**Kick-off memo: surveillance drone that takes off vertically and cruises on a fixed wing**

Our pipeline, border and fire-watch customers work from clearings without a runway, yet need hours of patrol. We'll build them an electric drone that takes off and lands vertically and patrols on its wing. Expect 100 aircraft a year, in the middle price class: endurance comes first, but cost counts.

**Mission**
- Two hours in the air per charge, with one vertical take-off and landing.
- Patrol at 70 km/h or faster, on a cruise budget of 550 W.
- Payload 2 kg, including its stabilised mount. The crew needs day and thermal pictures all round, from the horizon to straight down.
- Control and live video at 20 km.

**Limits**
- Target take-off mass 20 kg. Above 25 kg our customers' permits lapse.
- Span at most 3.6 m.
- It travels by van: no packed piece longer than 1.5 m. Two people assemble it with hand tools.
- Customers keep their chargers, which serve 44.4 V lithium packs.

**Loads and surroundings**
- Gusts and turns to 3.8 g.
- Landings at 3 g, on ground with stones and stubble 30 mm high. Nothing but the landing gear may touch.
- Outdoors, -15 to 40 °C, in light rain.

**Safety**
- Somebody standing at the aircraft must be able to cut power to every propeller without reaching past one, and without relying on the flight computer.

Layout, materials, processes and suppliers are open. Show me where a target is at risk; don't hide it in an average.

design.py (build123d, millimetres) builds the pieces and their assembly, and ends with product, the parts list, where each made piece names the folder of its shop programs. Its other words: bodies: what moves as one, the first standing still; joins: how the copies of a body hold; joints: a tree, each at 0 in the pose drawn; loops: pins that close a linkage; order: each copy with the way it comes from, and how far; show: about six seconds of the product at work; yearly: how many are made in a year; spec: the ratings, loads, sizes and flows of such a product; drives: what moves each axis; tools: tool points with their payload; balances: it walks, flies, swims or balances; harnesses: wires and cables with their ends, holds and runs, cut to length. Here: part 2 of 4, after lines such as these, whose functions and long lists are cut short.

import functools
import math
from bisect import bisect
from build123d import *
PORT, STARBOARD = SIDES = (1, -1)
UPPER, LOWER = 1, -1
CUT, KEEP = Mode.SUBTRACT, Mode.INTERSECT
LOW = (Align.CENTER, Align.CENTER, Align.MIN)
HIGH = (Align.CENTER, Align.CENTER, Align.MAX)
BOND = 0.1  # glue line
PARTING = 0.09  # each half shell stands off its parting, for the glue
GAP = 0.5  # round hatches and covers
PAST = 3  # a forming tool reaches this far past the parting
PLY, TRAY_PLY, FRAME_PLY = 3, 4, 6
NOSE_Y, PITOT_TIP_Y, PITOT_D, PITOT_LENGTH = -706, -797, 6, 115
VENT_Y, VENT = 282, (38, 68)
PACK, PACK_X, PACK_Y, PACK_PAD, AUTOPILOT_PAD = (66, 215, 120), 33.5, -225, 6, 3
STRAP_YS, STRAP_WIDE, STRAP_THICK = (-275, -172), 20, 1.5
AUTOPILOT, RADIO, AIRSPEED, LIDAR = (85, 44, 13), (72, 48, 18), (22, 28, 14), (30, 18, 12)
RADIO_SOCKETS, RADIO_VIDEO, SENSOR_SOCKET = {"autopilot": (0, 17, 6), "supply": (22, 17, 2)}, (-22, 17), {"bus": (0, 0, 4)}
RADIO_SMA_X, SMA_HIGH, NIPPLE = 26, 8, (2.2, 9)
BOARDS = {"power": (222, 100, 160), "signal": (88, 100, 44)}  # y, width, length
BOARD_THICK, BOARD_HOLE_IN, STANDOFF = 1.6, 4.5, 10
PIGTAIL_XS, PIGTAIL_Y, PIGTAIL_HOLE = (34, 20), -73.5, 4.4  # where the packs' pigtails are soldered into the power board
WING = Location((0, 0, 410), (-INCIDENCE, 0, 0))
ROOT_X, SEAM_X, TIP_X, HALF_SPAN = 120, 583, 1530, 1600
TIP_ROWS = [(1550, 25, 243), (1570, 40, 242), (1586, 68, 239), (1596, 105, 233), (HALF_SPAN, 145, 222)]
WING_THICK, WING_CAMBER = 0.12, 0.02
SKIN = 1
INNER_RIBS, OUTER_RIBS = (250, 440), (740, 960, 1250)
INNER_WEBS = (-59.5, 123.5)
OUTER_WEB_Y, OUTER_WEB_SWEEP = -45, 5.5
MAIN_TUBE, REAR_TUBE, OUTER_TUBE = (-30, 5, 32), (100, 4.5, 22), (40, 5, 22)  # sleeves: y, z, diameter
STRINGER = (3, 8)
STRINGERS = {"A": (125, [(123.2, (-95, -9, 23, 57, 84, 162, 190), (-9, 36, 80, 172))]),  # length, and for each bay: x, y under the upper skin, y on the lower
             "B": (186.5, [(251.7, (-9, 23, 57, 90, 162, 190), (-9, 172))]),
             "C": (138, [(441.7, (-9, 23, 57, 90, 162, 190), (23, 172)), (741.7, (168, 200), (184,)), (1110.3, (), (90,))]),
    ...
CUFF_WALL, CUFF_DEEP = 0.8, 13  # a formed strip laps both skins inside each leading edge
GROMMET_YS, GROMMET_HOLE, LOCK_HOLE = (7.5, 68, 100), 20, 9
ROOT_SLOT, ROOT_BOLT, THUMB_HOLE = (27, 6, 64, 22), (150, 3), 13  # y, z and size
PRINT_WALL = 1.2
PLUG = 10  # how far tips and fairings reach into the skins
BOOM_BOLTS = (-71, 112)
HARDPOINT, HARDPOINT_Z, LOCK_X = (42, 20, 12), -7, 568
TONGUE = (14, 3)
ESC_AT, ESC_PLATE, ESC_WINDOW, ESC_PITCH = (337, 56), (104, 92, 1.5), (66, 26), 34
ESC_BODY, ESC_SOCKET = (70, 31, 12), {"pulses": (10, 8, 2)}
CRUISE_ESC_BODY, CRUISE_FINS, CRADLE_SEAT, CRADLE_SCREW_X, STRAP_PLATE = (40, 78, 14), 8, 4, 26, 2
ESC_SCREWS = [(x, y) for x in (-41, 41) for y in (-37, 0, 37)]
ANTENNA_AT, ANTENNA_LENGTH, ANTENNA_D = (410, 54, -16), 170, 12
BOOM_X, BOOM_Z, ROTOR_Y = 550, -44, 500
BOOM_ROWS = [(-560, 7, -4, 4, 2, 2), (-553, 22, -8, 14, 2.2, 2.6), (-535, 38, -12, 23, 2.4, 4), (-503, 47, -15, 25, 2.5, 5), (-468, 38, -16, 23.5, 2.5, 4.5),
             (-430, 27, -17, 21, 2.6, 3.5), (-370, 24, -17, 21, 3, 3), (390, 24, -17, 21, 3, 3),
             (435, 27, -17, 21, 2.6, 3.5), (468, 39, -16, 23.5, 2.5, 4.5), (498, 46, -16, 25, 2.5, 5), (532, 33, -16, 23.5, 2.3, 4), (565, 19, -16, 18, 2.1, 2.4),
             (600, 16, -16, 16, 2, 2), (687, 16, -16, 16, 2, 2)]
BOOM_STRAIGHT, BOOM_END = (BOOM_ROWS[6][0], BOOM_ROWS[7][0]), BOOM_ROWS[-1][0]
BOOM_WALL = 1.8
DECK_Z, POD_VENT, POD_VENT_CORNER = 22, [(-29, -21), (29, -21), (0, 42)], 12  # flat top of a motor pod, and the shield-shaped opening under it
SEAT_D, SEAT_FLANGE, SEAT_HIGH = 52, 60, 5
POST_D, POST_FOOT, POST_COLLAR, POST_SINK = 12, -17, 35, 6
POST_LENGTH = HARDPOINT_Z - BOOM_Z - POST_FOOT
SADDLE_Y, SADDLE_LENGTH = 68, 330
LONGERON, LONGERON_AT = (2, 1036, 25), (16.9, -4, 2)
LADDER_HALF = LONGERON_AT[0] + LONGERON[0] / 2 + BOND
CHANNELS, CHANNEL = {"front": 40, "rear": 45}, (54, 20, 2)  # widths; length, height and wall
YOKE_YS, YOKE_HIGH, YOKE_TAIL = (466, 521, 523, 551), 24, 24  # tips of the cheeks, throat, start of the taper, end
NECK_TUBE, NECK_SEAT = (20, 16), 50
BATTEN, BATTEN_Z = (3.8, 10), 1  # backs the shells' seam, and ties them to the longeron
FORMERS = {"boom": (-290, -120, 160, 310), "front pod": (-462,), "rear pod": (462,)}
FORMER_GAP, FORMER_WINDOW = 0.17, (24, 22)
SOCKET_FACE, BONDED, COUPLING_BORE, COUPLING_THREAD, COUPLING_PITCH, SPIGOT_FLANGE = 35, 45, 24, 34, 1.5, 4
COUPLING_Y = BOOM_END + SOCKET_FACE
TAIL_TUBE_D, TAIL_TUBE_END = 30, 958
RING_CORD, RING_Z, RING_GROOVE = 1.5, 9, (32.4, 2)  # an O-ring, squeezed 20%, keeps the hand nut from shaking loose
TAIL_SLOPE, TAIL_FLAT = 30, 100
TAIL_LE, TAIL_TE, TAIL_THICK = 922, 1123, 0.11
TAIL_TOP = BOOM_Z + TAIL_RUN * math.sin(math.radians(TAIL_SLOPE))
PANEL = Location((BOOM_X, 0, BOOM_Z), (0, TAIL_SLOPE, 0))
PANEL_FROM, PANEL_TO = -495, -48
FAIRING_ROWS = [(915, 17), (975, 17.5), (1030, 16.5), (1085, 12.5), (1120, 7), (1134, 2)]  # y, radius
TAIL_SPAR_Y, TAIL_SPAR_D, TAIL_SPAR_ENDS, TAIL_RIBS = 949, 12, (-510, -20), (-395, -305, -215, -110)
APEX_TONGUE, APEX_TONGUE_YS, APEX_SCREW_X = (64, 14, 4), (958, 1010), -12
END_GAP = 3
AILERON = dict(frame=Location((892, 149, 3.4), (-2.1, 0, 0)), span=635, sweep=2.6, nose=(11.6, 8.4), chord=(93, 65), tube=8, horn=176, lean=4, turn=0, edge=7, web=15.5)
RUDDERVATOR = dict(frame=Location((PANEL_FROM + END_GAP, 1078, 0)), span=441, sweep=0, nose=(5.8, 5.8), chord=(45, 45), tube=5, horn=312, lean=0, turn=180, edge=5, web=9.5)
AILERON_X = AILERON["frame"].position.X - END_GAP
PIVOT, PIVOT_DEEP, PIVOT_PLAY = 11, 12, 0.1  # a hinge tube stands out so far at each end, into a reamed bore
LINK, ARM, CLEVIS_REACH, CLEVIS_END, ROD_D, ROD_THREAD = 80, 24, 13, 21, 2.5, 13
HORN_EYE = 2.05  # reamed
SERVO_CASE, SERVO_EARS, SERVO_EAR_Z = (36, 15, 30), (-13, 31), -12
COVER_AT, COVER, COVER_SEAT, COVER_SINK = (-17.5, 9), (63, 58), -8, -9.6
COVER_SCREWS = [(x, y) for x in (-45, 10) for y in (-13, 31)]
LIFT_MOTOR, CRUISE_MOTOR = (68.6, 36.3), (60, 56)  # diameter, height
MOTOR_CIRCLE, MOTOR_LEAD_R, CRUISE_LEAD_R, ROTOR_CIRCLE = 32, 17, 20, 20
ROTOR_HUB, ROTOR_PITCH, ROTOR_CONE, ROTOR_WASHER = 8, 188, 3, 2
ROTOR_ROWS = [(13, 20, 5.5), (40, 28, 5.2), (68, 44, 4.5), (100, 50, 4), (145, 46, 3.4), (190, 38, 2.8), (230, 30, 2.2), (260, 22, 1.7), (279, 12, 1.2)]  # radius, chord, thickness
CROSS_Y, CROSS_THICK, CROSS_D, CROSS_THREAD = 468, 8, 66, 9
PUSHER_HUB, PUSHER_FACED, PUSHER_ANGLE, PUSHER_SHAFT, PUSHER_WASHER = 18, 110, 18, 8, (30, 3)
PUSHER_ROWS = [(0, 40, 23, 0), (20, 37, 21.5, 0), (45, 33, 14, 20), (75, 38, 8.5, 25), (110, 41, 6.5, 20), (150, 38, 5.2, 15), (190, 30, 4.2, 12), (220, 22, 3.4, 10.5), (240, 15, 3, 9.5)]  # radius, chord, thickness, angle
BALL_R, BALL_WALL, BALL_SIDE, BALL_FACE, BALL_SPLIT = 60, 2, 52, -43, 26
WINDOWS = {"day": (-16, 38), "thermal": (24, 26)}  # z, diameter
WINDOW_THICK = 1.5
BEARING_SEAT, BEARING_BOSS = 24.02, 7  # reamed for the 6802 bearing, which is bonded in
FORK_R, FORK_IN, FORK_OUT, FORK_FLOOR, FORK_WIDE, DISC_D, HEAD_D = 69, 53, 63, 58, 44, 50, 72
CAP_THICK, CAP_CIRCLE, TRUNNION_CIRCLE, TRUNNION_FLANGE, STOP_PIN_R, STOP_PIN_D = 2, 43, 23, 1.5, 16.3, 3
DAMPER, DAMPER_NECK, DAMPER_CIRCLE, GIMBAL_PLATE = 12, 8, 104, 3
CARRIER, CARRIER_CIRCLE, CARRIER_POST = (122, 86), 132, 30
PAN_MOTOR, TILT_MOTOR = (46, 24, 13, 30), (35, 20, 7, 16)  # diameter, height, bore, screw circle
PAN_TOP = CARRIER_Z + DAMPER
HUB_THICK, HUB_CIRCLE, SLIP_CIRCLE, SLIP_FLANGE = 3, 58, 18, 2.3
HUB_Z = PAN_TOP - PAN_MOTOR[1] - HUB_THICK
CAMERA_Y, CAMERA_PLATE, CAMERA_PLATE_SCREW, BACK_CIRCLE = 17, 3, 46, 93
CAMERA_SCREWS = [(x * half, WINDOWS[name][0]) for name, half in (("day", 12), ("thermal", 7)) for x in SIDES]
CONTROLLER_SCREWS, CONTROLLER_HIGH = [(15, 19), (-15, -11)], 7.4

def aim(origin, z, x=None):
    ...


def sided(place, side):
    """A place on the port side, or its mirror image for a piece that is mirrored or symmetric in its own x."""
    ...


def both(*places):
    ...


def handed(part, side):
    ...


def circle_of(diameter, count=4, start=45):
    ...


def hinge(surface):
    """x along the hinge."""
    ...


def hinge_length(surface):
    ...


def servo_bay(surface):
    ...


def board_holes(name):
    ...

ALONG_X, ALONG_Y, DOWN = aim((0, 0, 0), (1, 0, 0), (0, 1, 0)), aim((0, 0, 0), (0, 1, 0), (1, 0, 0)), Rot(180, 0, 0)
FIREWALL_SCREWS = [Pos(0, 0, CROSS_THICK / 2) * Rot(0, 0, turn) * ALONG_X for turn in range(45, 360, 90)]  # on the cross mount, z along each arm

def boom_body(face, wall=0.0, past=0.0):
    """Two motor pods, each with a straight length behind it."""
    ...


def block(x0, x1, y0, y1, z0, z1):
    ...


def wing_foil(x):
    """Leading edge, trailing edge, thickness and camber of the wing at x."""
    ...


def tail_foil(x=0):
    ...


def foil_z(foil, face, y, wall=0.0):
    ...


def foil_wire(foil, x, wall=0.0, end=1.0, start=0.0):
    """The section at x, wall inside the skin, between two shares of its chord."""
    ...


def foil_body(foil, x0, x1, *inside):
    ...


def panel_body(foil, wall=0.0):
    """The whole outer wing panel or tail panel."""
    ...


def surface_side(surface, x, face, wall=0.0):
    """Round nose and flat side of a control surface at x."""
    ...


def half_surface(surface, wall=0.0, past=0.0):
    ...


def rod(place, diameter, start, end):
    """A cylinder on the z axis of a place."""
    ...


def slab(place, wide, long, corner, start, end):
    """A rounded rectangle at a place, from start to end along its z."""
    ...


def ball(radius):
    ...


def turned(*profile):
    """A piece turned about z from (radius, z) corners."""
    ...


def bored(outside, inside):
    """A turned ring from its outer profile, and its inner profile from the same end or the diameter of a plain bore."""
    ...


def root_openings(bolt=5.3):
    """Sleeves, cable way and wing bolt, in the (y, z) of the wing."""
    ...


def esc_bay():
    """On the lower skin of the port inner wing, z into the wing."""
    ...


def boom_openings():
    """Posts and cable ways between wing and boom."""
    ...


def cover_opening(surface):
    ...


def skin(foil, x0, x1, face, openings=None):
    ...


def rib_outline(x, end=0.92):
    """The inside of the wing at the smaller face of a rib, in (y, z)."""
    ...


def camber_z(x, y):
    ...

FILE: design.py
def rib(x, tubes=(), windows=(), webs=(), tongues=False, bolt=None, end_y=None):
    """A rib with holes for tubes, windows (y, length, height) and half laps for webs (y, width)."""
    with BuildPart() as part:
        with BuildSketch(Plane.YZ):
            add(rib_outline(x))
            for y, z, d in tubes:
                with Locations((y, z)):
                    Circle(d / 2 + BOND, mode=CUT)
            for y, long, high in windows:
                with Locations((y, camber_z(x, y))):
                    SlotOverall(long, high, mode=CUT)
            for y, wide in webs:
                with Locations((y, PLY - 20)):
                    Rectangle(wide, 40, mode=CUT)
            if webs:  # the nose gives way to the leading edge cuff
                with Locations((wing_foil(x)[0], 0)):
                    Rectangle(2 * (CUFF_DEEP + 1), 80, mode=CUT)
            if tongues:
                with Locations(*((y, HARDPOINT_Z + HARDPOINT[2] + TONGUE[1] / 2) for y in BOOM_BOLTS)):
                    Rectangle(TONGUE[0] + 0.3, TONGUE[1] + 0.3, mode=CUT)
            if bolt:
                add(root_openings(bolt), mode=CUT)
            if end_y:
                with Locations((end_y + 100, 0)):
                    Rectangle(200, 80, mode=CUT)
        extrude(amount=PLY / 2, both=True)
    return part.part


def make_stub_rib():
    with BuildPart() as part:
        add(rib(ROOT_X + PLY / 2, windows=[(-95, 60, 18)], bolt=5.3))
        add(block(-PLY, PLY, -200, 175, -14.3, 50), mode=KEEP)  # clear of the fuselage's side
    return part.part


def make_root_rib():
    """It hands the wing's torsion to both joiners, so a web stays between the two ends of the cable way."""
    y, z, long, high = ROOT_SLOT
    cable_holes = [(y + end * (long - high) / 2, z, high - 2 * BOND) for end in SIDES]
    return rib(ROOT_X + PLY / 2, [MAIN_TUBE, REAR_TUBE, (*ROOT_BOLT, 8), *cable_holes], [(-100, 56, 18)])


GROMMETS = [(y, camber_z(INNER_RIBS[1], y), GROMMET_HOLE - 2 * BOND) for y in GROMMET_YS]


def make_inner_rib(k):
    tubes = [(MAIN_TUBE, REAR_TUBE), (MAIN_TUBE, OUTER_TUBE, *GROMMETS)][k]
    windows = [[(-96, 44, 16), (39, 90, 24)], [(155, 46, 9)]][k]
    return rib(INNER_RIBS[k], tubes, windows, [(y, PLY + 2 * BOND) for y in INNER_WEBS])


def make_inner_seam_rib():
    return rib(SEAM_X - PLY / 2, [MAIN_TUBE, OUTER_TUBE], [(7.5, 33, 24), (77, 36, 18), (155, 46, 9)], tongues=True)


def make_outer_seam_rib():
    return rib(SEAM_X + PLY / 2, [OUTER_TUBE], [(-6, 44, 22), (77, 36, 18)], tongues=True)


OUTER_WEB = Pos(SEAM_X, OUTER_WEB_Y) * Rot(0, 0, OUTER_WEB_SWEEP)
AILERON_WEB = Pos(AILERON["frame"].position.X, AILERON["frame"].position.Y - AILERON["web"]) * Rot(0, 0, AILERON["sweep"])
TAIL_WEB = Pos(0, RUDDERVATOR["frame"].position.Y - RUDDERVATOR["web"])


def web_y(place, x):
    return place.position.Y + (x - place.position.X) * math.tan(math.radians(place.orientation.Z))


def make_outer_rib(k):
    x = OUTER_RIBS[k]
    windows = [[(-2, 36, 18), (85, 52, 18), (150, 46, 11)], [(88, 56, 16)], [(98, 66, 14)]][k]
    return rib(x, [OUTER_TUBE], windows, [(web_y(OUTER_WEB, x), PLY + 0.5)], end_y=web_y(AILERON_WEB, x) - PLY / 2 - BOND if k else None)


def web(foil, place, start, end, laps=(), lap=PLY + 2 * BOND):
    """A shear web along the x of its place, from skin to skin, with half laps for ribs."""
    def height(s, face):
        spots = [(place * Pos(s, y)).position for y in (-PLY / 2, PLY / 2)]
        return face * min(face * foil_z(foil(p.X), face, p.Y, SKIN + BOND) for p in spots)

    along = [start + (end - start) * k / 6 for k in range(7)]
    with BuildPart() as part:
        with BuildSketch(Plane.XZ):
            with BuildLine():
                top, bottom = (Spline(*((s, height(s, face)) for s in along)) for face in (UPPER, LOWER))
                Line(top @ 0, bottom @ 0)
                Line(top @ 1, bottom @ 1)
            make_face()
            for s in laps:
                with Locations((s, PLY - BOND + 20)):
                    Rectangle(lap, 40, mode=CUT)
        extrude(amount=PLY / 2, both=True)
    return part.part


def make_inner_web(k):
    return web(wing_foil, Pos(0, INNER_WEBS[k]), ROOT_X + PLY + BOND, SEAM_X - PLY - BOND, INNER_RIBS)


def make_outer_web():
    run = lambda x: (x - SEAM_X) / math.cos(math.radians(OUTER_WEB_SWEEP))
    return web(wing_foil, OUTER_WEB, PLY + 0.3, run(TIP_X - PLUG - 2), [run(x) for x in OUTER_RIBS], PLY + 0.5)


def make_aileron_web():
    return web(wing_foil, AILERON_WEB, -120, AILERON["span"] - PLUG)


def make_tail_web():
    return web(tail_foil, TAIL_WEB, PANEL_FROM + PLUG + 1, PANEL_TO - PLUG - 1)


def make_batten(wide, high, length):
    """Sawn spruce along x."""
    with BuildPart() as part:
        with BuildSketch(Plane.YZ):
            Rectangle(wide, high)
        extrude(amount=length / 2, both=True)
    return part.part


def make_stringer(name):
    return make_batten(*STRINGER, STRINGERS[name][0])


def stringer_places(name):
    """Each stands on edge on the inside of its skin, in both wings."""
    length, bays = STRINGERS[name]
    places = []
    for x, *rows in bays:
        for face, y in ((face, y) for face, ys in zip((UPPER, LOWER), rows) for y in ys):
            inside = lambda dx, dy: Vector(x + dx, y + dy, foil_z(wing_foil(x + dx), face, y + dy, SKIN + BOND))
            along = inside(length, 0) - inside(0, 0)
            up = along.cross(inside(length / 2, 1) - inside(length / 2, -1))
            places.append(WING * aim(inside(0, 0) + along / 2, up, along) * Pos(0, 0, -face * STRINGER[1] / 2))
    return both(*places)


CUFFS = {"inner": (wing_foil, ROOT_X + 8, SEAM_X - 8), "outer": (wing_foil, SEAM_X + 8, TIP_X - PLUG - 4), "tail": (tail_foil, PANEL_FROM + PLUG + 2, PANEL_TO - PLUG - 2)}


def cuff_place(name):
    """On the middle of a leading edge, x along it and z ahead."""
    foil, *ends = CUFFS[name]
    a, b = (Vector(x, foil(x)[0], 0) for x in ends)
    return aim((a + b) / 2, (b - a).cross(Vector(0, 0, 1)), b - a)


def nose_body(name, wall, past):
    foil, x0, x1 = CUFFS[name]
    return cuff_place(name).inverse() * foil_body(foil, x0 - past, x1 + past, wall)


def make_cuff(name, side=PORT):
    half = (CUFFS[name][2] - CUFFS[name][1]) / 2
    with BuildPart() as part:
        add(block(-half, half, -30, 30, -CUFF_DEEP, 0))
        add(nose_body(name, SKIN + BOND, 4), mode=KEEP)
        add(nose_body(name, SKIN + BOND + CUFF_WALL, 6), mode=CUT)
    return handed(part.part, side)


def make_sleeve_plug(tube):
    """Bonded in a sleeve past the joiner's end, so that the joiner stays in the middle."""
    with BuildPart() as part:
        Cylinder(tube[2] / 2 - 1 - BOND / 2, PLY, align=LOW)
    return part.part


ROOT_NUT = [(3.7, -2.8), (4, -2.5), (4, 0), (8, 0), (8, 4.5), (7.5, 5)], 5  # M5


def make_root_nut():
    return bored(*ROOT_NUT)


def make_boom_hardpoint():
    with BuildPart() as part:
        with Locations((SEAM_X - PLY - BOND - HARDPOINT[0] / 2 - BOOM_X, 0)):
            Box(*HARDPOINT, align=LOW)
        Hole(2.5)  # M5
        with Locations((LOCK_X - BOOM_X, 0)):
            Hole(2)  # M4
    return part.part


def make_panel_tongue():
    """Bonded behind the outer panel's rib; its eye is screwed to the hardpoint in the inner panel."""
    reach = SEAM_X + PLY + BOND - LOCK_X
    with BuildPart() as part:
        with BuildSketch():
            SlotCenterPoint((reach / 2, 0), (0, 0), TONGUE[0])
            with Locations((reach + 5, 0)):
                RectangleRounded(10, 26, 1.5)
            Circle(2.25, mode=CUT)
        extrude(amount=TONGUE[1])
    return part.part


def make_controller_plate():
    with BuildPart() as part:
        with BuildSketch():
            RectangleRounded(*ESC_PLATE[:2], 4)
            with GridLocations(1, ESC_PITCH, 1, 2):
                RectangleRounded(*ESC_WINDOW, 2, mode=CUT)
            with Locations(*ESC_SCREWS):
                Circle(1.7, mode=CUT)
        extrude(amount=ESC_PLATE[2])
    return part.part


def make_controller_frame(side):
    """Bonded inside the lower skin: seat of the plate, two bridges over the controllers, and the antenna's boss."""
    bay, (wide, long, seat), antenna = esc_bay(), ESC_PLATE, Pos(*ANTENNA_AT)
    top = seat + ESC_BODY[2]
    with BuildPart() as part:
        add(slab(bay, wide + 14, long + 14, 8, -3, 3.5))
        add(slab(bay * Pos(wide / 2 + 16, 0), 34, 26, 8, -3, 3.5))
        add(foil_body(wing_foil, ROOT_X, SEAM_X, SKIN + BOND), mode=KEEP)
        add([rod(bay * Pos(x, y), 9, 3, 6.5) for x, y in ESC_SCREWS])
        add([bay * block(x - 4, x + 4, -36, 36, 3, top + 2.5) for x in (-20, 20)])
        add(rod(antenna, 13, 0, 4.5))
        add(slab(bay, wide + 2 * GAP, long + 2 * GAP, 4, -5, seat), mode=CUT)
        add(slab(bay, ESC_BODY[0] + 1, ESC_PITCH + ESC_BODY[1] + 1, 1, 0, top), mode=CUT)
        add([slab(bay * Pos(0, end * (ESC_PITCH / 2 + 1)), wide - 6, 25, 3, 0, top) for end in SIDES], mode=CUT)  # a controller comes out with its leads
        add([rod(bay * Pos(x, y), 4, 0, 8) for x, y in ESC_SCREWS], mode=CUT)
        add(rod(antenna, 6.6, -1, 10), mode=CUT)  # SMA bulkhead jack, 1/4-36
        with BuildSketch(Plane(antenna).offset(3)):
            RegularPolygon(4.2, 6, major_radius=False)
        extrude(amount=6, mode=CUT)
    return handed(part.part, side)


def pivot_place(surface, outer):
    """At one end of a control surface, z along the hinge into its bearing."""
    return hinge(surface) * (Pos(hinge_length(surface), 0, 0) * ALONG_X if outer else ALONG_X * DOWN)


def pivot(surface, outer):
    """Thrust boss and bore for one end of a hinge tube."""
    place = pivot_place(surface, outer)
    return rod(place, surface["tube"] + 4, GAP, END_GAP + 1), rod(place, surface["tube"] + PIVOT_PLAY, 0, PIVOT_DEEP)


def make_hinge_rib(side):
    """Closes the wing beside the aileron and carries its inner pivot."""
    boss, bore = pivot(AILERON, False)
    y = AILERON["frame"].position.Y
    with BuildPart() as part:
        add(foil_body(wing_foil, AILERON_X - 12, AILERON_X, SKIN + BOND, 0.94))
        add(block(0, TIP_X, -200, y - 13, -30, 40), mode=CUT)
        add(block(0, AILERON_X - 2.5, y + 9, 300, -30, 40), mode=CUT)
        add(boss)
        add(bore, mode=CUT)
    return handed(part.part, side)


def make_wing_tip(side):
    root = wing_foil(TIP_X)
    rows = [(TIP_X, root), *((x, (le, te, WING_THICK, WING_CAMBER)) for x, le, te in TIP_ROWS)]
    boss, bore = pivot(AILERON, True)
    with BuildPart() as part:
        add(Solid.make_loft([foil_wire(foil, x) for x, foil in rows]))
        add(foil_body(lambda x: root, TIP_X - PLUG, TIP_X, SKIN + BOND, 0.58))
        add(Solid.make_loft([foil_wire(foil, x, PRINT_WALL, 0.66, 0.03) for x, foil in [(TIP_X + 1.5, root), *rows[1:4]]], ruled=True), mode=CUT)
        add(foil_body(lambda x: root, TIP_X - PLUG - 1, TIP_X + 2, 2.4, 0.56, 0.05), mode=CUT)
        add(boss)
        add(bore, mode=CUT)
    return handed(part.part, side)


# ---------------------------------------------------------------- control surfaces

def make_surface_skin(surface, side=PORT):
    """The upper half; turned over, it is the lower half on the other side."""
    with BuildPart() as part:
        add(half_surface(surface))
        add(half_surface(surface, SKIN, PAST), mode=CUT)
        split(bisect_by=Plane.XY.offset(PARTING))
    return handed(part.part, side)


def surface_ribs(surface):
    return PLY / 2, surface["horn"], surface["span"] - PLY / 2


def make_surface_rib(surface, k=0):
    x = surface_ribs(surface)[k]
    nose, side = (Plane.YZ.offset(x).to_local_coords(edge) for edge in surface_side(surface, x, UPPER, SKIN + BOND))
    tail = side @ 0.72
    with BuildPart() as part:
        with BuildSketch(Plane.YZ):
            with BuildLine():
                ThreePointArc(nose @ 1, nose @ 0, ((nose @ 1).X, -(nose @ 1).Y))
                Polyline(nose @ 1, tail, (tail.X, -tail.Y), ((nose @ 1).X, -(nose @ 1).Y))
            make_face()
            with Locations(nose.arc_center):
                Circle(surface["tube"] / 2 + BOND, mode=CUT)
        extrude(amount=PLY / 2, both=True)
    return part.part


def horn_eye(surface):
    return (Rot(surface["lean"], 0, 0) * Pos(0, 0, -ARM)).position


def make_horn(surface):
    """Bonded under the surface, over a rib; its eye lies under the hinge."""
    x = surface["horn"]
    nose, side = surface_side(surface, x, LOWER, -BOND)
    way = side % 0
    foot = aim(side @ 0 - nose.arc_center, (0, way.Z, -way.Y), (-1, 0, 0))
    eye = horn_eye(surface)
    heel, toe = ((foot * Pos(0, y, 1)).position for y in (5, 27))
    with BuildPart() as part:
        add(slab(foot * Pos(0, 16), 14, 24, 3, 0, 1.5))
        with BuildSketch(Plane.YZ):
            Polygon((heel.Y, heel.Z), (eye.Y - 2.5, eye.Z + 1), (eye.Y + 2, eye.Z - 2), (toe.Y, toe.Z), align=None)
            with Locations((eye.Y, eye.Z)):
                Circle(3.2)
                Circle(HORN_EYE / 2, mode=CUT)
        extrude(amount=1, both=True)
    return part.part


def make_servo_frame(surface, foil, side):
    bay = servo_bay(surface)
    middle = bay * Pos(*COVER_AT)
    with BuildPart() as part:
        add(slab(middle, COVER[0] + 11, COVER[1] + 9, 6, -15, COVER_SEAT + 1.5))
        add(panel_body(foil, SKIN + BOND), mode=KEEP)
        add([rod(bay * Pos(x, y), 6, COVER_SEAT + 1, -2) for x, y in COVER_SCREWS])
        add(slab(middle, COVER[0] + 2 * GAP, COVER[1] + 2 * GAP, 4, -16, COVER_SEAT), mode=CUT)
        add(slab(middle, COVER[0] - 16, COVER[1] - 5, 2, -16, 0), mode=CUT)
        add([rod(bay * Pos(x, y), 1.7, -12, 0) for x, y in COVER_SCREWS], mode=CUT)
    return handed(part.part, side)


def make_servo_cover(surface, foil, side):
    """Lies flush in the lower skin and carries the servo on two posts."""
    bay = servo_bay(surface)
    with BuildPart() as part:
        add(slab(bay * Pos(*COVER_AT), *COVER, 4, -15, COVER_SEAT))
        add(panel_body(foil), mode=KEEP)
        add([bay * block(SERVO_EAR_Z - 9, SERVO_EAR_Z - 2, y - 3.5, y + 3.5, COVER_SEAT - 0.5, 4) for y in SERVO_EARS])
        add([rod(bay * Pos(0, y) * ALONG_X, 1.7, SERVO_EAR_Z - 10, SERVO_EAR_Z) for y in SERVO_EARS], mode=CUT)
        add(slab(bay, 4.4, 21, 2, -16, 0), mode=CUT)
        add([rod(bay * Pos(x, y), 2.6, -16, 0) for x, y in COVER_SCREWS], mode=CUT)
        add([rod(bay * Pos(x, y), 4.8, -16, COVER_SINK) for x, y in COVER_SCREWS], mode=CUT)
    return handed(part.part, side)


def make_pushrod():
    with BuildPart() as part:
        Cylinder(ROD_D / 2, LINK - 2 * CLEVIS_REACH, align=LOW)  # M2.5 at both ends
    return part.part


# ---------------------------------------------------------------- booms

def boom_shell_openings(face):
    with BuildSketch() as pod:
        if face == UPPER:
            Circle(SEAT_D / 2 + BOND)
        else:
            Polygon(*POD_VENT, align=None)
            fillet(pod.vertices(), POD_VENT_CORNER)
    with BuildSketch() as sketch:
        with Locations((0, -ROTOR_Y), (0, ROTOR_Y)):
            add(pod.sketch)
        if face == UPPER:
            add(boom_openings())
        else:
            with Locations(*((0, y) for y in BOOM_BOLTS)):
                Circle(POST_D / 2 + BOND)
    return sketch.sketch


def make_boom_shell(face):
    with BuildPart() as part:
        add(boom_body(face, 0, -PARTING))
        add(boom_body(face, BOOM_WALL, PAST), mode=CUT)
        extrude(boom_shell_openings(face), 50, both=True, mode=CUT)
    return part.part


def make_former(name):
    """Holds the longerons apart and ties them to both shells; the wires slide through its window."""
    y, (x, _, z), (thick, _, high) = FORMERS[name][0], LONGERON_AT, LONGERON
    inside = [[Plane.XZ.offset(-at).to_local_coords(section(boom_body(face, BOOM_WALL + FORMER_GAP), Plane.XZ.offset(-at))) for face in (UPPER, LOWER)]
              for at in (y - PLY / 2, y + PLY / 2)]
    with BuildPart() as part:
        with BuildSketch(Plane.XZ):
            add(inside[0])
            if name == "boom":
                Rectangle(2 * x + thick, 60, mode=KEEP)
            else:
                add(inside[1][0] + inside[1][1], mode=KEEP)
            with Locations((0, z)):
                RectangleRounded(*FORMER_WINDOW, 5, mode=CUT)
                with GridLocations(2 * x, 1, 2, 1):
                    Rectangle(thick + 2 * BOND, high + 2 * BOND, mode=CUT)
        extrude(amount=PLY / 2, both=True)
    return part.part


def make_boom_batten():
    return make_batten(*BATTEN, BOOM_STRAIGHT[1] - BOOM_STRAIGHT[0])


def make_boom_saddle(side):
    """Fairs the boom into the wing's underside; the cables pass through it."""
    middle = Pos(BOOM_X, SADDLE_Y)
    with BuildPart() as part:
        for wall, mode in ((0, Mode.ADD), (2.5, CUT)):
            for z, wide, long in ((-34, 35, SADDLE_LENGTH - 10), (2, 56, SADDLE_LENGTH)):
                with BuildSketch(Plane(middle).offset(z)):
                    SlotOverall(long - 2 * wall, wide - 2 * wall, rotation=90)
            loft(mode=mode)
        add([solid for y in BOOM_BOLTS for solid in (rod(Pos(BOOM_X, y), POST_D + 8, -34, 2), Pos(BOOM_X, y) * block(-19.5, 19.5, -1.5, 1.5, -25, 2))])
        add([rod(Pos(BOOM_X, y), POST_D + 0.3, -40, 10) for y in BOOM_BOLTS], mode=CUT)
        add(foil_body(wing_foil, ROOT_X, SEAM_X, -BOND).fuse(block(500, 600, -100, 240, -0.5, 20)), mode=CUT)
        add(Pos(BOOM_X, 0, BOOM_Z + BOND) * boom_body(UPPER), mode=CUT)
    return handed(part.part, side)


BOOM_POST = ([(POST_D / 2 + dr, z) for dr, z in ((-0.3, 0), (0, 0.3), (0, POST_COLLAR - 2), (4, POST_COLLAR - 2), (4, POST_COLLAR), (0, POST_COLLAR), (0, POST_LENGTH - 0.5), (-0.5, POST_LENGTH))],
             [(4.5, 0), (4.5, POST_SINK), (2.75, POST_SINK), (2.75, POST_LENGTH)])


def make_boom_post():
    return bored(*BOOM_POST)


MOTOR_SEAT = [(SEAT_D / 2 - 0.5, SEAT_HIGH), (SEAT_D / 2, SEAT_HIGH - 0.5), (SEAT_D / 2, 2), (SEAT_FLANGE / 2, 2), (SEAT_FLANGE / 2, 0)], 12
SEAT_HOLES, CHANNEL_VENT = [*((spot, 4.5) for spot in circle_of(MOTOR_CIRCLE)), ((MOTOR_LEAD_R, 0), 13)], MOTOR_SEAT[1]


def make_motor_seat():
    with BuildPart() as part:
        add(bored(*MOTOR_SEAT))
        for spot, d in SEAT_HOLES:
            with Locations(spot):
                Hole(d / 2)
    return part.part


def make_motor_channel(name):
    """Stock channel under a motor seat, with its back on z = 0; the motor's screws pass through both."""
    long, high, wall = CHANNEL
    with BuildPart() as part:
        Box(long, CHANNELS[name], high, align=LOW)
        with Locations((0, 0, wall)):
            Box(long, CHANNELS[name] - 2 * wall, high, align=LOW, mode=CUT)
        for spot, d in (*SEAT_HOLES, ((0, 0), CHANNEL_VENT)):
            with Locations(spot):
                Hole(d / 2)
    return part.part


def yoke_outline():
    tips, throat, taper, end = (y - YOKE_YS[1] for y in YOKE_YS)
    outside = CHANNELS["rear"] / 2 - CHANNEL[2] - BOND
    half = [(end, YOKE_TAIL / 2), (taper, outside), (tips, outside), (tips, LADDER_HALF), (throat, LADDER_HALF)]
    with BuildSketch() as sketch:
        Polygon(*half, *((x, -y) for x, y in half[::-1]), align=None)
        fillet(sketch.vertices().group_by(Axis.X)[1], 6.5)
    return sketch.sketch


def make_tail_yoke():
    """Its cheeks are bonded to the longerons' ends, and the neck tube into its bore; x runs aft from its throat."""
    with BuildPart() as part:
        extrude(yoke_outline(), YOKE_HIGH / 2, both=True)
        add(rod(ALONG_X, NECK_TUBE[0] + 2 * BOND, 0, 40), mode=CUT)
    return part.part


THREAD_R, SOCKET_END, SPIGOT_END = COUPLING_THREAD / 2, BOOM_ROWS[-2][0] + 2 - COUPLING_Y, SPIGOT_FLANGE + BONDED
TAIL_SOCKET = ([(THREAD_R - 1, 0), (THREAD_R, -1), (THREAD_R, -15), (15.8, -16.2), (15.8, -SOCKET_FACE), (13.95, -SOCKET_FACE), (13.95, SOCKET_END + 0.5), (13.45, SOCKET_END)],
               [(COUPLING_BORE / 2 + 0.5, 0), (COUPLING_BORE / 2, -0.5), (COUPLING_BORE / 2, SOCKET_END / 2), (NECK_TUBE[0] / 2 + BOND, SOCKET_END / 2 - 4),
                (NECK_TUBE[0] / 2 + BOND, SOCKET_END)])
TAIL_SPIGOT = ([(COUPLING_BORE / 2 - 0.83, -25), (COUPLING_BORE / 2 - 0.03, -24.2), (COUPLING_BORE / 2 - 0.03, 0), (15.9, 0), (15.9, SPIGOT_FLANGE), (13.85, SPIGOT_FLANGE),
                (13.85, SPIGOT_END - 0.5), (13.35, SPIGOT_END)], 20)
TAIL_NUT = ([(19, -19), (20, -18), (20, 12), (16.5, 24)],
            [(THREAD_R, -19), (THREAD_R, 0), (THREAD_R + 0.25, 0), (THREAD_R + 0.25, SPIGOT_FLANGE), (TAIL_TUBE_D / 2 + 0.15, SPIGOT_FLANGE), (TAIL_TUBE_D / 2 + 0.15, 24)])


def make_tail_socket():
    """Bonded into the boom's end; z = 0 is the coupling's face."""
    return bored(*TAIL_SOCKET)


TUBE_SCREW, TUBE_TURN = Pos(0, TAIL_TUBE_D / 2, SPIGOT_END - 5.5) * ALONG_Y, Rot(0, 0, -45)  # backs the spigot's bond, and stops the loose hand nut


def make_tail_spigot():
    with BuildPart() as part:
        add(bored(*TAIL_SPIGOT))
        add(rod(TUBE_SCREW, 3, -8, 0), mode=CUT)  # M3
    return part.part


def make_tail_nut():
    with BuildPart() as part:
        add(bored(*TAIL_NUT))
        with Locations((0, 0, RING_Z)):
            Cylinder(RING_GROOVE[0] / 2, RING_GROOVE[1], mode=CUT)
    return part.part


# ---------------------------------------------------------------- tail

def make_tail_skin(face, side=PORT):
    with BuildPart() as part:
        add(skin(tail_foil, PANEL_FROM + BOND, PANEL_TO - BOND, face, cover_opening(RUDDERVATOR) if face == LOWER else None))
        split(bisect_by=Plane.XZ.offset(RUDDERVATOR["edge"] - RUDDERVATOR["frame"].position.Y))
    return handed(part.part, side)


def make_tail_rib():
    """Ties both skins to the spar, from the cuff to the web."""
    front, back = TAIL_LE + CUFF_DEEP + 1, TAIL_WEB.position.Y - PLY / 2 - BOND
    with BuildPart() as part:
        with BuildSketch(Plane.YZ):
            add(Plane.YZ.to_local_coords(Face(foil_wire(tail_foil(), 0, SKIN + BOND, 0.8))))
            with Locations(((front + back) / 2, 0)):
                Rectangle(back - front, 40, mode=KEEP)
                SlotOverall(56, 11, mode=CUT)
            with Locations((TAIL_SPAR_Y, 0)):
                Circle(TAIL_SPAR_D / 2 + BOND, mode=CUT)
        extrude(amount=PLY / 2, both=True)
    return part.part


def spar_socket():
    return rod(Pos(0, TAIL_SPAR_Y) * ALONG_X, TAIL_SPAR_D + 2 * BOND, TAIL_SPAR_ENDS[0] - 0.5, TAIL_SPAR_ENDS[1] + 0.5)


def spindle(wall=0.0):
    rows = [(r - wall, y) for y, r in FAIRING_ROWS if r > 2 * wall]
    with BuildPart() as part:
        with BuildSketch():
            with BuildLine():
                Spline(*rows)
                Polyline(rows[-1], (0, rows[-1][1]), (0, rows[0][1]), rows[0])
            make_face()
        revolve(axis=Axis.Y)
    return part.part


def make_corner_fairing(side):
    """Joins the tail tube to the panel, and carries the ruddervator's lower pivot."""
    boss, bore = pivot(RUDDERVATOR, True)
    with BuildPart() as room:
        add([spindle(PRINT_WALL), foil_body(tail_foil, PANEL_TO + 1.5, -1, PRINT_WALL, 0.73, 0.03), foil_body(tail_foil, PANEL_TO - PLUG - 1, PANEL_TO + 2, 2.4, 0.66, 0.05)])
        add(block(-100, 50, 900, TAIL_TUBE_END + 2, -30, 30), mode=CUT)
    with BuildPart() as part:
        add([spindle(), foil_body(tail_foil, PANEL_TO, -1), foil_body(tail_foil, PANEL_TO - PLUG, PANEL_TO, SKIN + BOND, 0.68), boss])
        add([room.part, spar_socket(), bore], mode=CUT)
        add(rod(ALONG_Y, TAIL_TUBE_D + 0.3, 900, TAIL_TUBE_END), mode=CUT)
        add(rod(ALONG_Y, TAIL_TUBE_D - 3, 900, TAIL_TUBE_END + 3), mode=CUT)
    return handed(part.part, side)


def apex_body(x0, x1, *inside):
    mitre = (TAIL_LE, TAIL_TE, TAIL_THICK / math.cos(math.radians(TAIL_SLOPE / 2)), 0)
    return Solid.make_loft([Pos(0, 0, TAIL_TOP) * foil_wire(tail_foil(), x0, *inside),
                            Location((TAIL_FLAT, 0, TAIL_TOP), (0, TAIL_SLOPE / 2, 0)) * foil_wire(mitre, 0, *inside),
                            PANEL * foil_wire(tail_foil(), x1, *inside)], ruled=True)


def make_apex_half(side):
    """Half of the flat top. The tongues are bonded into the port half and screwed in the starboard half."""
    boss, bore = pivot(RUDDERVATOR, False)
    long, wide, thick = APEX_TONGUE
    tongues = [Pos(0, y, TAIL_TOP) for y in APEX_TONGUE_YS]
    with BuildPart() as room:
        add([apex_body(1.5, PANEL_FROM - 1.5, PRINT_WALL, 0.73, 0.03), PANEL * foil_body(tail_foil, PANEL_FROM - 3, PANEL_FROM + PLUG + 1, 2.4, 0.66, 0.05)])
        add([tongue * block(0, long / 2 + 3, -wide / 2 - 2, wide / 2 + 2, -20, 20) for tongue in tongues], mode=CUT)
        add(PANEL * block(TAIL_SPAR_ENDS[0] - 3, 0, 900, TAIL_SPAR_Y + 8, -20, 20), mode=CUT)
    with BuildPart() as part:
        add([apex_body(0, PANEL_FROM), PANEL * foil_body(tail_foil, PANEL_FROM - 1, PANEL_FROM + PLUG, SKIN + BOND, 0.68), PANEL * boss])
        add([room.part, PANEL * spar_socket(), PANEL * bore], mode=CUT)
        with Locations(*tongues):
            Box(long + 1, wide + 0.3, thick + 0.2, mode=CUT)
        if side == STARBOARD:
            for screw in apex_screws():
                add([rod(sided(screw, side), 4.5, -13, 0), rod(sided(screw, side), 8.5, 0, 10)], mode=CUT)
    return handed(part.part, side)


def apex_screws():
    return [Pos(APEX_SCREW_X, y, TAIL_TOP) * turn * Pos(0, 0, 8) for y, turn in zip(APEX_TONGUE_YS, (Pos(), DOWN))]


def make_apex_tongue():
    with BuildPart() as part:
        with BuildSketch():
            RectangleRounded(*APEX_TONGUE[:2], 4)
            with GridLocations(2 * -APEX_SCREW_X, 1, 2, 1):
                Circle(2, mode=CUT)  # M4; it fits either way round
        extrude(amount=APEX_TONGUE[2] / 2, both=True)
    return part.part


# ---------------------------------------------------------------- propulsion

CROSS_HOLES = [((0, 0), 10), *((spot, 4.5) for spot in circle_of(MOTOR_CIRCLE))]


def cross_outline():
    with BuildSketch() as sketch:
        for turn in (45, -45):
            Rectangle(CROSS_D + 2, 12, rotation=turn)
        fillet(sketch.vertices().sort_by_distance((0, 0))[:4], 4)
        Circle(CROSS_D / 2, mode=KEEP)
    return sketch.sketch


def make_cross_mount():
    with BuildPart() as part:
        extrude(cross_outline(), CROSS_THICK)
        for spot, d in CROSS_HOLES:
            with Locations(spot):
                Hole(d / 2)
        add([rod(screw, 4, CROSS_D / 2 - CROSS_THREAD, CROSS_D) for screw in FIREWALL_SCREWS], mode=CUT)  # M4
        add([rod(screw, 3.3, CROSS_D / 2 - CROSS_THREAD - 1.5, CROSS_D) for screw in FIREWALL_SCREWS], mode=CUT)
    return part.part


def blade_section(x, chord, thick, angle, hand, rise=0.0, foil=1.0):
    """Section of a blade along x that pulls toward +z; foil runs from 0 (the hub's oval) to 1 (an aerofoil)."""
    spots = []
    for k in range(16):
        c, s = math.cos(math.pi * k / 8), math.sin(math.pi * k / 8)
        spot = Vector(0, chord / 2 * c * (1 - 0.06 * (1 - foil) * abs(s)), thick / 2 * (s * (1 + 0.35 * foil * c * hand) + foil * (0.5 * s * s - 0.25)))
        spots.append(spot.rotate(Axis.X, angle * hand) + (x, 0, rise))
    return Wire([Edge.make_spline(side, parameters=list(range(9))) for side in (spots[:9], spots[8:] + spots[:1])])


def blades(rows, hand):
    """Both blades from tip to tip. Rows: radius, chord, thickness, angle, rise, foil."""
    span = [(end, row) for end in (-1, 1) for row in rows[::end] if row[0] or end > 0]
    return Solid.make_loft([blade_section(end * r, chord, thick, angle, end * hand, *more) for end, (r, chord, thick, angle, *more) in span])


def pusher_blades():
    return blades([(*row, 0, min(max(row[0] - 20, 0) / 55, 1)) for row in PUSHER_ROWS], 1)

def make_pusher_propeller():
    """19 x 10 inch, about its middle; it pulls toward +z."""
    with BuildPart() as part:
        add(pusher_blades())
        add([block(-PUSHER_FACED, PUSHER_FACED, -30, 30, face * PUSHER_HUB / 2, face * 20) for face in (UPPER, LOWER)], mode=CUT)
        Hole(PUSHER_SHAFT / 2 + 0.05)
    return part.part


WASHER = [(PUSHER_WASHER[0] / 2 - 1, PUSHER_WASHER[1]), (PUSHER_WASHER[0] / 2, PUSHER_WASHER[1] - 1), (PUSHER_WASHER[0] / 2, 0)], PUSHER_SHAFT + 0.2


def make_propeller_washer():
    return bored(*WASHER)


def make_rotor_washer():
    with BuildPart() as part:
        Cylinder(15, ROTOR_WASHER, align=LOW)
        with Locations(*circle_of(ROTOR_CIRCLE)):
            Hole(1.7)
    return part.part


# ---------------------------------------------------------------- gimbal

def make_gimbal_plate():
    with BuildPart() as part:
        with BuildSketch():
            Circle(HEAD_D / 2 + 1)
            for turn in (0, 90):
                SlotCenterToCenter(DAMPER_CIRCLE, 18, rotation=turn)
            with Locations(*circle_of(DAMPER_CIRCLE, 4, 0)):
                Circle(DAMPER_NECK / 2, mode=CUT)
            with Locations(*circle_of(PAN_MOTOR[3])):
                Circle(1.7, mode=CUT)
            with Locations(*circle_of(SLIP_CIRCLE, 2, 0)):
                Circle(1, mode=CUT)  # M2
            Circle(6.35, mode=CUT)
            with Locations((18.5, 0)):
                RectangleRounded(8, 13, 2, mode=CUT)  # pan motor lead
        extrude(amount=GIMBAL_PLATE)
    return part.part


def make_carrier_ring():
    """The gimbal's plate is wider than its bore, and can't fall through it. The screws in its lugs are reached past the ball."""
    with BuildPart() as part:
        with BuildSketch():
            Circle(CARRIER[0] / 2)
            for turn in (45, -45):
                SlotCenterToCenter(CARRIER_CIRCLE - 2, 12, rotation=turn)
            Circle(CARRIER[1] / 2, mode=CUT)
            with Locations(*circle_of(DAMPER_CIRCLE, 4, 0)):
                Circle(DAMPER_NECK / 2, mode=CUT)
            with Locations(*circle_of(CARRIER_CIRCLE)):
                Circle(1.7, mode=CUT)
        extrude(amount=GIMBAL_PLATE)
    return part.part


def make_pan_hub():
    with BuildPart() as part:
        Cylinder(HEAD_D / 2 - 2.2, HUB_THICK, align=LOW)
        Hole(4)
        with Locations(*circle_of(PAN_MOTOR[3]), *circle_of(HUB_CIRCLE)):
            Hole(1.7)
    return part.part


def make_gimbal_fork():
    idle = ALONG_X * DOWN
    with BuildPart() as channel:  # the cable runs from the head down the starboard arm
        add(block(1.3 - FORK_OUT, -20, -6, 6, 20, 80))
        add(rod(ALONG_Y, 2 * BALL_R + 6.4, -6, 6), mode=CUT)
        add(block(1.3 - FORK_OUT, -FORK_IN - 2.5, -6, 6, 15, 30))
        add(rod(ALONG_Y, 2 * FORK_R - 3.2, -6, 6), mode=KEEP)
    with BuildPart() as room:
        add(rod(Pos(), HEAD_D - 4, 40, PAN_TOP))
        add([ball(BALL_R + 3), *(rod(Pos(x, y), 11, 40, HUB_Z) for x, y in circle_of(HUB_CIRCLE))], mode=CUT)
    with BuildPart() as part:
        add(ball(FORK_R))
        add(block(-FORK_OUT, FORK_OUT, -FORK_WIDE / 2, FORK_WIDE / 2, 0, 80), mode=KEEP)
        add([rod(ALONG_X, DISC_D, -FORK_OUT, FORK_OUT), rod(Pos(), HEAD_D, 52, PAN_TOP - 2)])
        add(ball(BALL_R + 1.5) & block(-FORK_IN, FORK_IN, -80, 80, -80, 80), mode=CUT)
        add([room.part, channel.part], mode=CUT)
        add([rod(Pos(x, y), 4, HUB_Z - 7, HUB_Z) for x, y in circle_of(HUB_CIRCLE)], mode=CUT)
        for arm in (ALONG_X, idle):
            add(rod(arm, 36, FORK_FLOOR, FORK_OUT), mode=CUT)
            add([rod(arm * Pos(x, y), 1.7, FORK_OUT - 6, FORK_OUT) for x, y in circle_of(CAP_CIRCLE, 2, 0)], mode=CUT)
        add([rod(ALONG_X * Pos(x, y), 2.4, FORK_IN, FORK_OUT) for x, y in circle_of(TILT_MOTOR[3])], mode=CUT)
        add([rod(idle * Pos(x, y), 1.7, FORK_IN, FORK_OUT) for x, y in circle_of(TRUNNION_CIRCLE, 3, 90)], mode=CUT)
        add([rod(idle, 17.2, FORK_IN, FORK_OUT), rod(idle * Pos(STOP_PIN_R, 0), STOP_PIN_D + 2 * BOND, FORK_IN, FORK_OUT)], mode=CUT)
    return part.part


def make_fork_cap():
    with BuildPart() as part:
        Cylinder(DISC_D / 2, CAP_THICK, align=LOW)
        chamfer(part.edges().sort_by(Axis.Z)[-1], 1)
        Cylinder(18, 0.8, align=LOW, mode=CUT)
        with Locations(*circle_of(CAP_CIRCLE, 2, 0)):
            Hole(1.3)
    return part.part


TRUNNION_TOP, TRUNNION_TIP, TRUNNION_HOLE = FORK_FLOOR + TRUNNION_FLANGE, BALL_SIDE - 5.5, 2.5
TRUNNION = ([(7.1, TRUNNION_TIP), (7.505, TRUNNION_TIP + 0.4), (7.505, BALL_SIDE), (8.5, BALL_SIDE), (8.5, FORK_FLOOR), (14.5, FORK_FLOOR), (14.5, TRUNNION_TOP)],  # 15 k5
            [(6, TRUNNION_TIP), (6, TRUNNION_TOP - 1), (7, TRUNNION_TOP)])


def make_trunnion():
    """Hollow stub axle for the 6802 bearing; z runs outward from the ball's centre."""
    with BuildPart() as part:
        add(bored(*TRUNNION))
        add([rod(Pos(x, y), TRUNNION_HOLE, FORK_FLOOR, TRUNNION_TOP) for x, y in circle_of(TRUNNION_CIRCLE, 3, 90)], mode=CUT)
    return part.part


def back_lugs(start, end):
    return [ALONG_Y * Rot(0, 0, turn) * block(BACK_CIRCLE / 2 - 3.5, BALL_R, -3.5, 3.5, start, end) for turn in range(45, 360, 90)]


def make_ball_shell():
    idle, motor_x = ALONG_X * DOWN, FORK_IN - TILT_MOTOR[1]
    with BuildPart() as room:
        add(ball(BALL_R - BALL_WALL))
        add(block(3.5 - BALL_SIDE, BALL_SIDE - BALL_WALL, BALL_FACE + 3, 80, -80, 80), mode=KEEP)
        add([rod(ALONG_X, TILT_MOTOR[0] + 5, motor_x - 2, BALL_R), rod(idle, 29, BALL_SIDE - BEARING_BOSS, BALL_R)], mode=CUT)
        add([block(-4, 4, -60, CAMERA_Y, end * (CAMERA_PLATE_SCREW - 5), end * 70) for end in (1, -1)], mode=CUT)
        add(back_lugs(BALL_SPLIT - 9, 40), mode=CUT)
    with BuildPart() as part:
        add(ball(BALL_R))
        add(block(-BALL_SIDE, BALL_SIDE, BALL_FACE, BALL_SPLIT, -80, 80), mode=KEEP)
        add(room.part, mode=CUT)
        for z, d in WINDOWS.values():
            add([rod(Pos(0, 0, z) * ALONG_Y, d + 0.4, BALL_FACE, BALL_FACE + WINDOW_THICK), rod(Pos(0, 0, z) * ALONG_Y, d - 4, BALL_FACE, BALL_FACE + 4)], mode=CUT)
        add([rod(ALONG_X, TILT_MOTOR[0] + 1.5, motor_x, BALL_R), rod(idle, BEARING_SEAT, 40, BALL_R)], mode=CUT)
        add([rod(ALONG_X * Pos(x, y), 2.4, 25, 40) for x, y in circle_of(TILT_MOTOR[3])], mode=CUT)
        add(slab(ALONG_X * Pos(13, 0), 7, 12, 2, 25, 40), mode=CUT)  # tilt motor lead
        add([rod(Pos(0, 0, end * CAMERA_PLATE_SCREW) * ALONG_Y, 1.7, CAMERA_Y - 8, CAMERA_Y) for end in (1, -1)], mode=CUT)
        add([rod(ALONG_Y * Pos(x, y), 1.7, BALL_SPLIT - 10, BALL_SPLIT) for x, y in circle_of(BACK_CIRCLE)], mode=CUT)
        with BuildSketch(Plane(idle).offset(BALL_SIDE)):  # the stop pin's groove, from 35 up to 95 down
            with BuildLine(mode=Mode.PRIVATE):
                track = CenterArc((0, 0), STOP_PIN_R, -35, 130)
            SlotArc(track, STOP_PIN_D + 1)
        extrude(amount=-2.4, mode=CUT)
    return part.part


def make_ball_back():
    with BuildPart() as part:
        add(ball(BALL_R))
        add(block(-BALL_SIDE, BALL_SIDE, BALL_SPLIT, 80, -80, 80), mode=KEEP)
        add((ball(BALL_R - BALL_WALL) & block(BALL_WALL - BALL_SIDE, BALL_SIDE - BALL_WALL, 0, 80, -80, 80)).cut(*back_lugs(0, 60)), mode=CUT)
        for x, y in circle_of(BACK_CIRCLE):
            add([rod(ALONG_Y * Pos(x, y), 2.6, 0, 60), rod(ALONG_Y * Pos(x, y), 4.8, BALL_SPLIT + 2, 60)], mode=CUT)
    return part.part


def make_camera_plate():
    with BuildPart() as part:
        with BuildSketch(Plane.XZ):
            RectangleRounded(40, 66, 4)
            SlotCenterToCenter(2 * CAMERA_PLATE_SCREW, 8, rotation=90)
            with Locations(*CAMERA_SCREWS, (0, CAMERA_PLATE_SCREW), (0, -CAMERA_PLATE_SCREW)):
                Circle(1.25, mode=CUT)
            with Locations(*CONTROLLER_SCREWS):
                Circle(1, mode=CUT)  # M2
        extrude(amount=-CAMERA_PLATE)
    return part.part


def make_board(name):
    with BuildPart() as part:
        with BuildSketch():
            RectangleRounded(*BOARDS[name][1:], 3)
            with Locations(*board_holes(name)):
                Circle(1.6, mode=CUT)
            if name == "power":
                with Locations(*((side * x, PIGTAIL_Y) for side in SIDES for x in PIGTAIL_XS)):
                    Circle(PIGTAIL_HOLE / 2, mode=CUT)
        extrude(amount=BOARD_THICK)
    return part.part


# ---------------------------------------------------------------- bought parts

CAP_HEADS = {2: (3.8, 1.5), 3: (5.5, 2.5), 4: (7, 3), 5: (8.5, 4)}  # ISO 4762: head, key
BUTTON_HEADS = {3: (5.7, 1.65, 2), 4: (7.6, 2.2, 2.5)}  # ISO 7380: head, height, key
LOCK_NUTS = {3: (5.5, 2.4, 4), 4: (7, 3.2, 5), 8: (13, 6.8, 9.2)}  # ISO 10511: flats, hexagon, height


def make_cap_screw(d, length):
    head, key = CAP_HEADS[d]
    with BuildPart() as part:
        Cylinder(head / 2, d, align=LOW)
        chamfer(part.edges().sort_by(Axis.Z)[-1], d / 10)
        Cylinder(d / 2, length, align=HIGH)
        with BuildSketch(Plane.XY.offset(d)):
            RegularPolygon(key / 2, 6, major_radius=False)
        extrude(amount=-0.55 * d, mode=CUT)
    return part.part


def make_button_screw(d, length):
    head, high, key = BUTTON_HEADS[d]
    with BuildPart() as part:
        with BuildSketch(Plane.XZ):
            with BuildLine():
                Polyline((0.22 * head, high), (0, high), (0, -length), (d / 2, -length), (d / 2, 0), (head / 2, 0), (head / 2, 0.15 * high))
                RadiusArc((0.22 * head, high), (head / 2, 0.15 * high), 0.6 * head)
            make_face()
        revolve(axis=Axis.Z)
        with BuildSketch(Plane.XY.offset(high)):
            RegularPolygon(key / 2, 6, major_radius=False)
        extrude(amount=-0.6 * high, mode=CUT)
    return part.part


def make_tapping_screw(d, length):
    head, high = 1.9 * d, 0.83 * d
    with BuildPart() as part:
        add(turned((0, high), (0.33 * head, high), (head / 2, 0.58 * high), (head / 2, 0), (d / 2, 0), (d / 2, 0.8 * d - length), (d / 10, -length), (0, -length)))
        with Locations((0, 0, high)), PolarLocations(0, 2, angular_range=180):
            Box(d, d / 4, high, mode=CUT)
    return part.part


def make_hexagon(flats, high, bore):
    with BuildPart() as part:
        with BuildSketch():
            RegularPolygon(flats / 2, 6, major_radius=False)
            Circle(bore / 2, mode=CUT)
        extrude(amount=high)
    return part.part


def make_lock_nut(d):
    flats, hexagon, high = LOCK_NUTS[d]
    with BuildPart() as part:
        add(make_hexagon(flats, hexagon, d))
        add(turned((d / 2, hexagon), (0.47 * flats, hexagon), (0.4 * flats, high), (d / 2, high)))
    return part.part


def make_tube(outside, bore, length, align=LOW):
    with BuildPart() as part:
        Cylinder(outside / 2, length, align=align)
        if bore:
            Hole(bore / 2)
    return part.part


def make_longeron():
    with BuildPart() as part:
        Box(*LONGERON)
    return part.part


def make_o_ring(bore, cord):
    with BuildPart() as part:
        Torus((bore + cord) / 2, cord / 2)
    return part.part


def make_thumb_screw():
    return turned((0, -16), (2.5, -16), (2.5, 0), (5, 0), (5, 36), (10, 36), (10, 42), (0, 42))


def make_motor_base(motor):
    """Foot and bearing tube of an outrunner."""
    d, high = motor
    with BuildPart() as part:
        Cylinder(d / 2 - 5, 6, align=LOW)
        chamfer(part.edges().sort_by(Axis.Z)[0], 2)
        Cylinder(11, high - 11, align=LOW)
        Hole(5.05)
        with Locations(*circle_of(MOTOR_CIRCLE)):
            Hole(2)
    return part.part


def make_motor_windings(motor, slots):
    d, high = motor
    with BuildPart() as part:
        with BuildSketch(Plane.XY.offset(8)):
            Circle(d / 2 - 4)
            Circle(11, mode=CUT)
            with PolarLocations(d / 2 - 8, slots):
                Rectangle(12, 1.5, mode=CUT)
        extrude(amount=high - 19)
    return part.part


def make_motor_bell(motor):
    d, high = motor
    r = d / 2
    with BuildPart() as part:
        add(turned((0, 1), (5, 1), (5, high - 10.5), (14, high - 10.5), (14, high - 8), (r - 3.5, high - 9), (r - 3.5, 6.5), (r, 6.5), (r, high - 7),
                   (r - 3, high - 5), (15, high - 3), (14, high), (0, high)))
        with PolarLocations((r + 11) / 2, 6):
            Cylinder(4, 2 * high, mode=CUT)  # cooling holes
        with Locations((0, 0, high)):
            if motor == LIFT_MOTOR:
                Cylinder(2, 5, align=LOW)
                with Locations(*circle_of(ROTOR_CIRCLE)):
                    Cylinder(1.5, 7.5, align=HIGH, mode=CUT)
            else:
                Cylinder(PUSHER_SHAFT / 2, 33, align=LOW)
    return part.part


def make_lift_rotor(hand):
    """22 x 7.4 inch; hand 1 turns anticlockwise seen from above."""
    angle = lambda r: min(math.degrees(math.atan(ROTOR_PITCH / (2 * math.pi * r))), 0.75 * (r - ROTOR_ROWS[0][0]))
    rise = lambda r: ROTOR_HUB / 2 + (r - ROTOR_ROWS[0][0]) * math.tan(math.radians(ROTOR_CONE))
    with BuildPart() as part:
        add(blades([(*row, angle(row[0]), rise(row[0])) for row in ROTOR_ROWS], hand))
        add(slab(Pos(), 34, 32, 4, 0, ROTOR_HUB))
        Hole(2.025)
        with Locations(*circle_of(ROTOR_CIRCLE)):
            Hole(1.6)
    return part.part


ESC_INLET, CRUISE_INLET = aim((-ESC_BODY[0] / 2, 0, 0), (-1, 0, 0), (0, -1, 0)), aim((0, -CRUISE_ESC_BODY[1] / 2, 0), (0, -1, 0), (1, 0, 0))  # the ends that take supply and pulses


def make_speed_controller():
    """Its finned heat sink stands below z = 0."""
    with BuildPart() as part:
        add(slab(Pos(), *ESC_BODY[:2], 2, 0, ESC_BODY[2]))
        add(slab(Pos(), ESC_WINDOW[0] - 0.6, ESC_WINDOW[1] - 0.6, 2, -3, 0))
        with Locations((0, 0, -3)), GridLocations(4, 1, 15, 1):
            Box(2, ESC_WINDOW[1], 4, mode=CUT)
        add(socket_pockets(ESC_INLET, ESC_SOCKET), mode=CUT)
    return part.part


def make_cruise_controller():
    """Its fins stand below z = 0 and run along y, with the air."""
    with BuildPart() as part:
        add(slab(Pos(), VENT[0] - 2, VENT[1] - 2, 6, -CRUISE_FINS, 0))
        with Locations((0, 0, -CRUISE_FINS)), GridLocations(4, 1, 8, 1):
            Box(2.5, VENT[1], 2 * CRUISE_FINS - 2, mode=CUT)
        add(slab(Pos(), *CRUISE_ESC_BODY[:2], 2, 0, CRUISE_ESC_BODY[2]))
        add(socket_pockets(CRUISE_INLET, ESC_SOCKET), mode=CUT)
    return part.part


def make_servo_case():
    """The output's axis is z, and the arm's plane z = 0."""
    long, thick, high = SERVO_CASE
    middle = Pos(0, sum(SERVO_EARS) / 2)
    with BuildPart() as part:
        add(slab(middle, thick, long, 1.5, -6 - high, -6))
        add(slab(middle, thick - 1, long + 14, 2, SERVO_EAR_Z - 2, SERVO_EAR_Z))
        add([rod(Pos(), 6, -16, 0), *(rod(Pos(0, y), 2.5, -20, 0) for y in SERVO_EARS)], mode=CUT)
    return part.part


def make_servo_output():
    return turned((0, -15.9), (2.95, -15.9), (2.95, -1), (1.5, -1), (1.5, -7), (0, -7))  # 25-tooth spline, M3


def make_servo_arm():
    with BuildPart() as part:
        with BuildSketch():
            Polygon((-4, 0), (-2.6, -ARM), (2.6, -ARM), (4, 0), align=None)
            with Locations((0, -ARM)):
                Circle(2.6)
                Circle(1.03, mode=CUT)
        extrude(amount=1, both=True)
        add(rod(Pos(), 9, -5, 1))
        add([rod(Pos(), 5.9, -5, -1), rod(Pos(), 3.2, -2, 2)], mode=CUT)
    return part.part


def make_clevis():
    """Its pin lies along x, and the rod along z."""
    with BuildPart() as part:
        add(slab(Pos(0, 0, 4.5) * ALONG_X, 5, 15, 2, -3, 3))
        add(rod(Pos(), 4.8, 11, CLEVIS_END))
        add([block(-1.15, 1.15, -5, 5, -5, 9), rod(ALONG_X, 2, -5, 5), rod(Pos(), ROD_D, CLEVIS_REACH - 2, 30)], mode=CUT)
    return part.part


def make_antenna_jack():
    with BuildPart() as part:
        with BuildSketch():
            RegularPolygon(4, 6, major_radius=False)
        extrude(amount=2.5)
        Cylinder(3.175, 11, align=HIGH)
        Box(6, 6, 10, align=LOW)
    return part.part


def make_antenna_plug():
    return turned((3.175, 0), (4.5, 0), (4.5, 9), (3.5, 9), (3.5, 12), (5, 12), (5, 20), (0, 20), (0, 5), (3.175, 5))


def make_antenna_rod():
    r, end = ANTENNA_D / 2, ANTENNA_LENGTH
    return turned((0, 20), (r, 20), (r, end - 10), (r + 0.5, end - 10), (r + 0.5, end - 1), (r - 0.5, end), (0, end))


def make_pitot():
    """From the tip aft along z, ending in its two hose nipples."""
    r = PITOT_D / 2
    with BuildPart() as part:
        add(turned((0.7, 0), (1.5, 0), (r, 7), (r, PITOT_LENGTH), (0, PITOT_LENGTH), (0, 20), (0.7, 20)))
        add(rod(Pos(0, 0, 30) * ALONG_X, 0.8, -5, 5), mode=CUT)  # static ports
        add([rod(Pos(0, 0, PITOT_LENGTH), NIPPLE[0], 0, NIPPLE[1]), rod(Pos(0, 0, PITOT_LENGTH - 4) * ALONG_Y, NIPPLE[0], 0, NIPPLE[1])])
    return part.part


def socket_pockets(face, sockets, pitch=1.25):
    """The mouths of JST GH (pitch 1.25) or SH (pitch 1) sockets in a face."""
    return [slab(face * Pos(x, y), (pins + 2.2) * pitch, 3.5 * pitch, 0.3, -3, 0) for x, y, pins in sockets.values()]


def make_case(wide, long, high, sockets=None, corner=3):
    with BuildPart() as part:
        with BuildSketch():
            RectangleRounded(wide, long, corner)
        extrude(amount=high)
        fillet(part.edges().group_by(Axis.Z)[-1], corner / 2)
        if sockets:
            add(socket_pockets(Pos(0, 0, high), sockets), mode=CUT)
    return part.part


def make_radio():
    with BuildPart() as part:
        add(make_case(*RADIO, RADIO_SOCKETS))
        with Locations(*((side * RADIO_SMA_X, 0, RADIO[2]) for side in SIDES)):
            Cylinder(3.175, SMA_HIGH, align=LOW)  # SMA jack, 1/4-36
    return part.part


def make_airspeed_sensor():
    with BuildPart() as part:
        add(make_case(*AIRSPEED, SENSOR_SOCKET))
        add([rod(Pos(5 * side, -AIRSPEED[1] / 2, AIRSPEED[2] - 5) * ALONG_Y, NIPPLE[0], -NIPPLE[1], 0) for side in SIDES])
    return part.part


def make_battery_strap():
    wide, high = 2 * PACK_X + PACK[0], TRAY_PLY + PACK_PAD + PACK[2]
    with BuildPart() as part:
        with BuildSketch(Plane.XZ), Locations((0, high / 2)):
            RectangleRounded(wide + 2 * STRAP_THICK, high + 2 * STRAP_THICK, 1 + STRAP_THICK)
            RectangleRounded(wide, high, 1, mode=CUT)
        extrude(amount=STRAP_WIDE / 2, both=True)
    return part.part
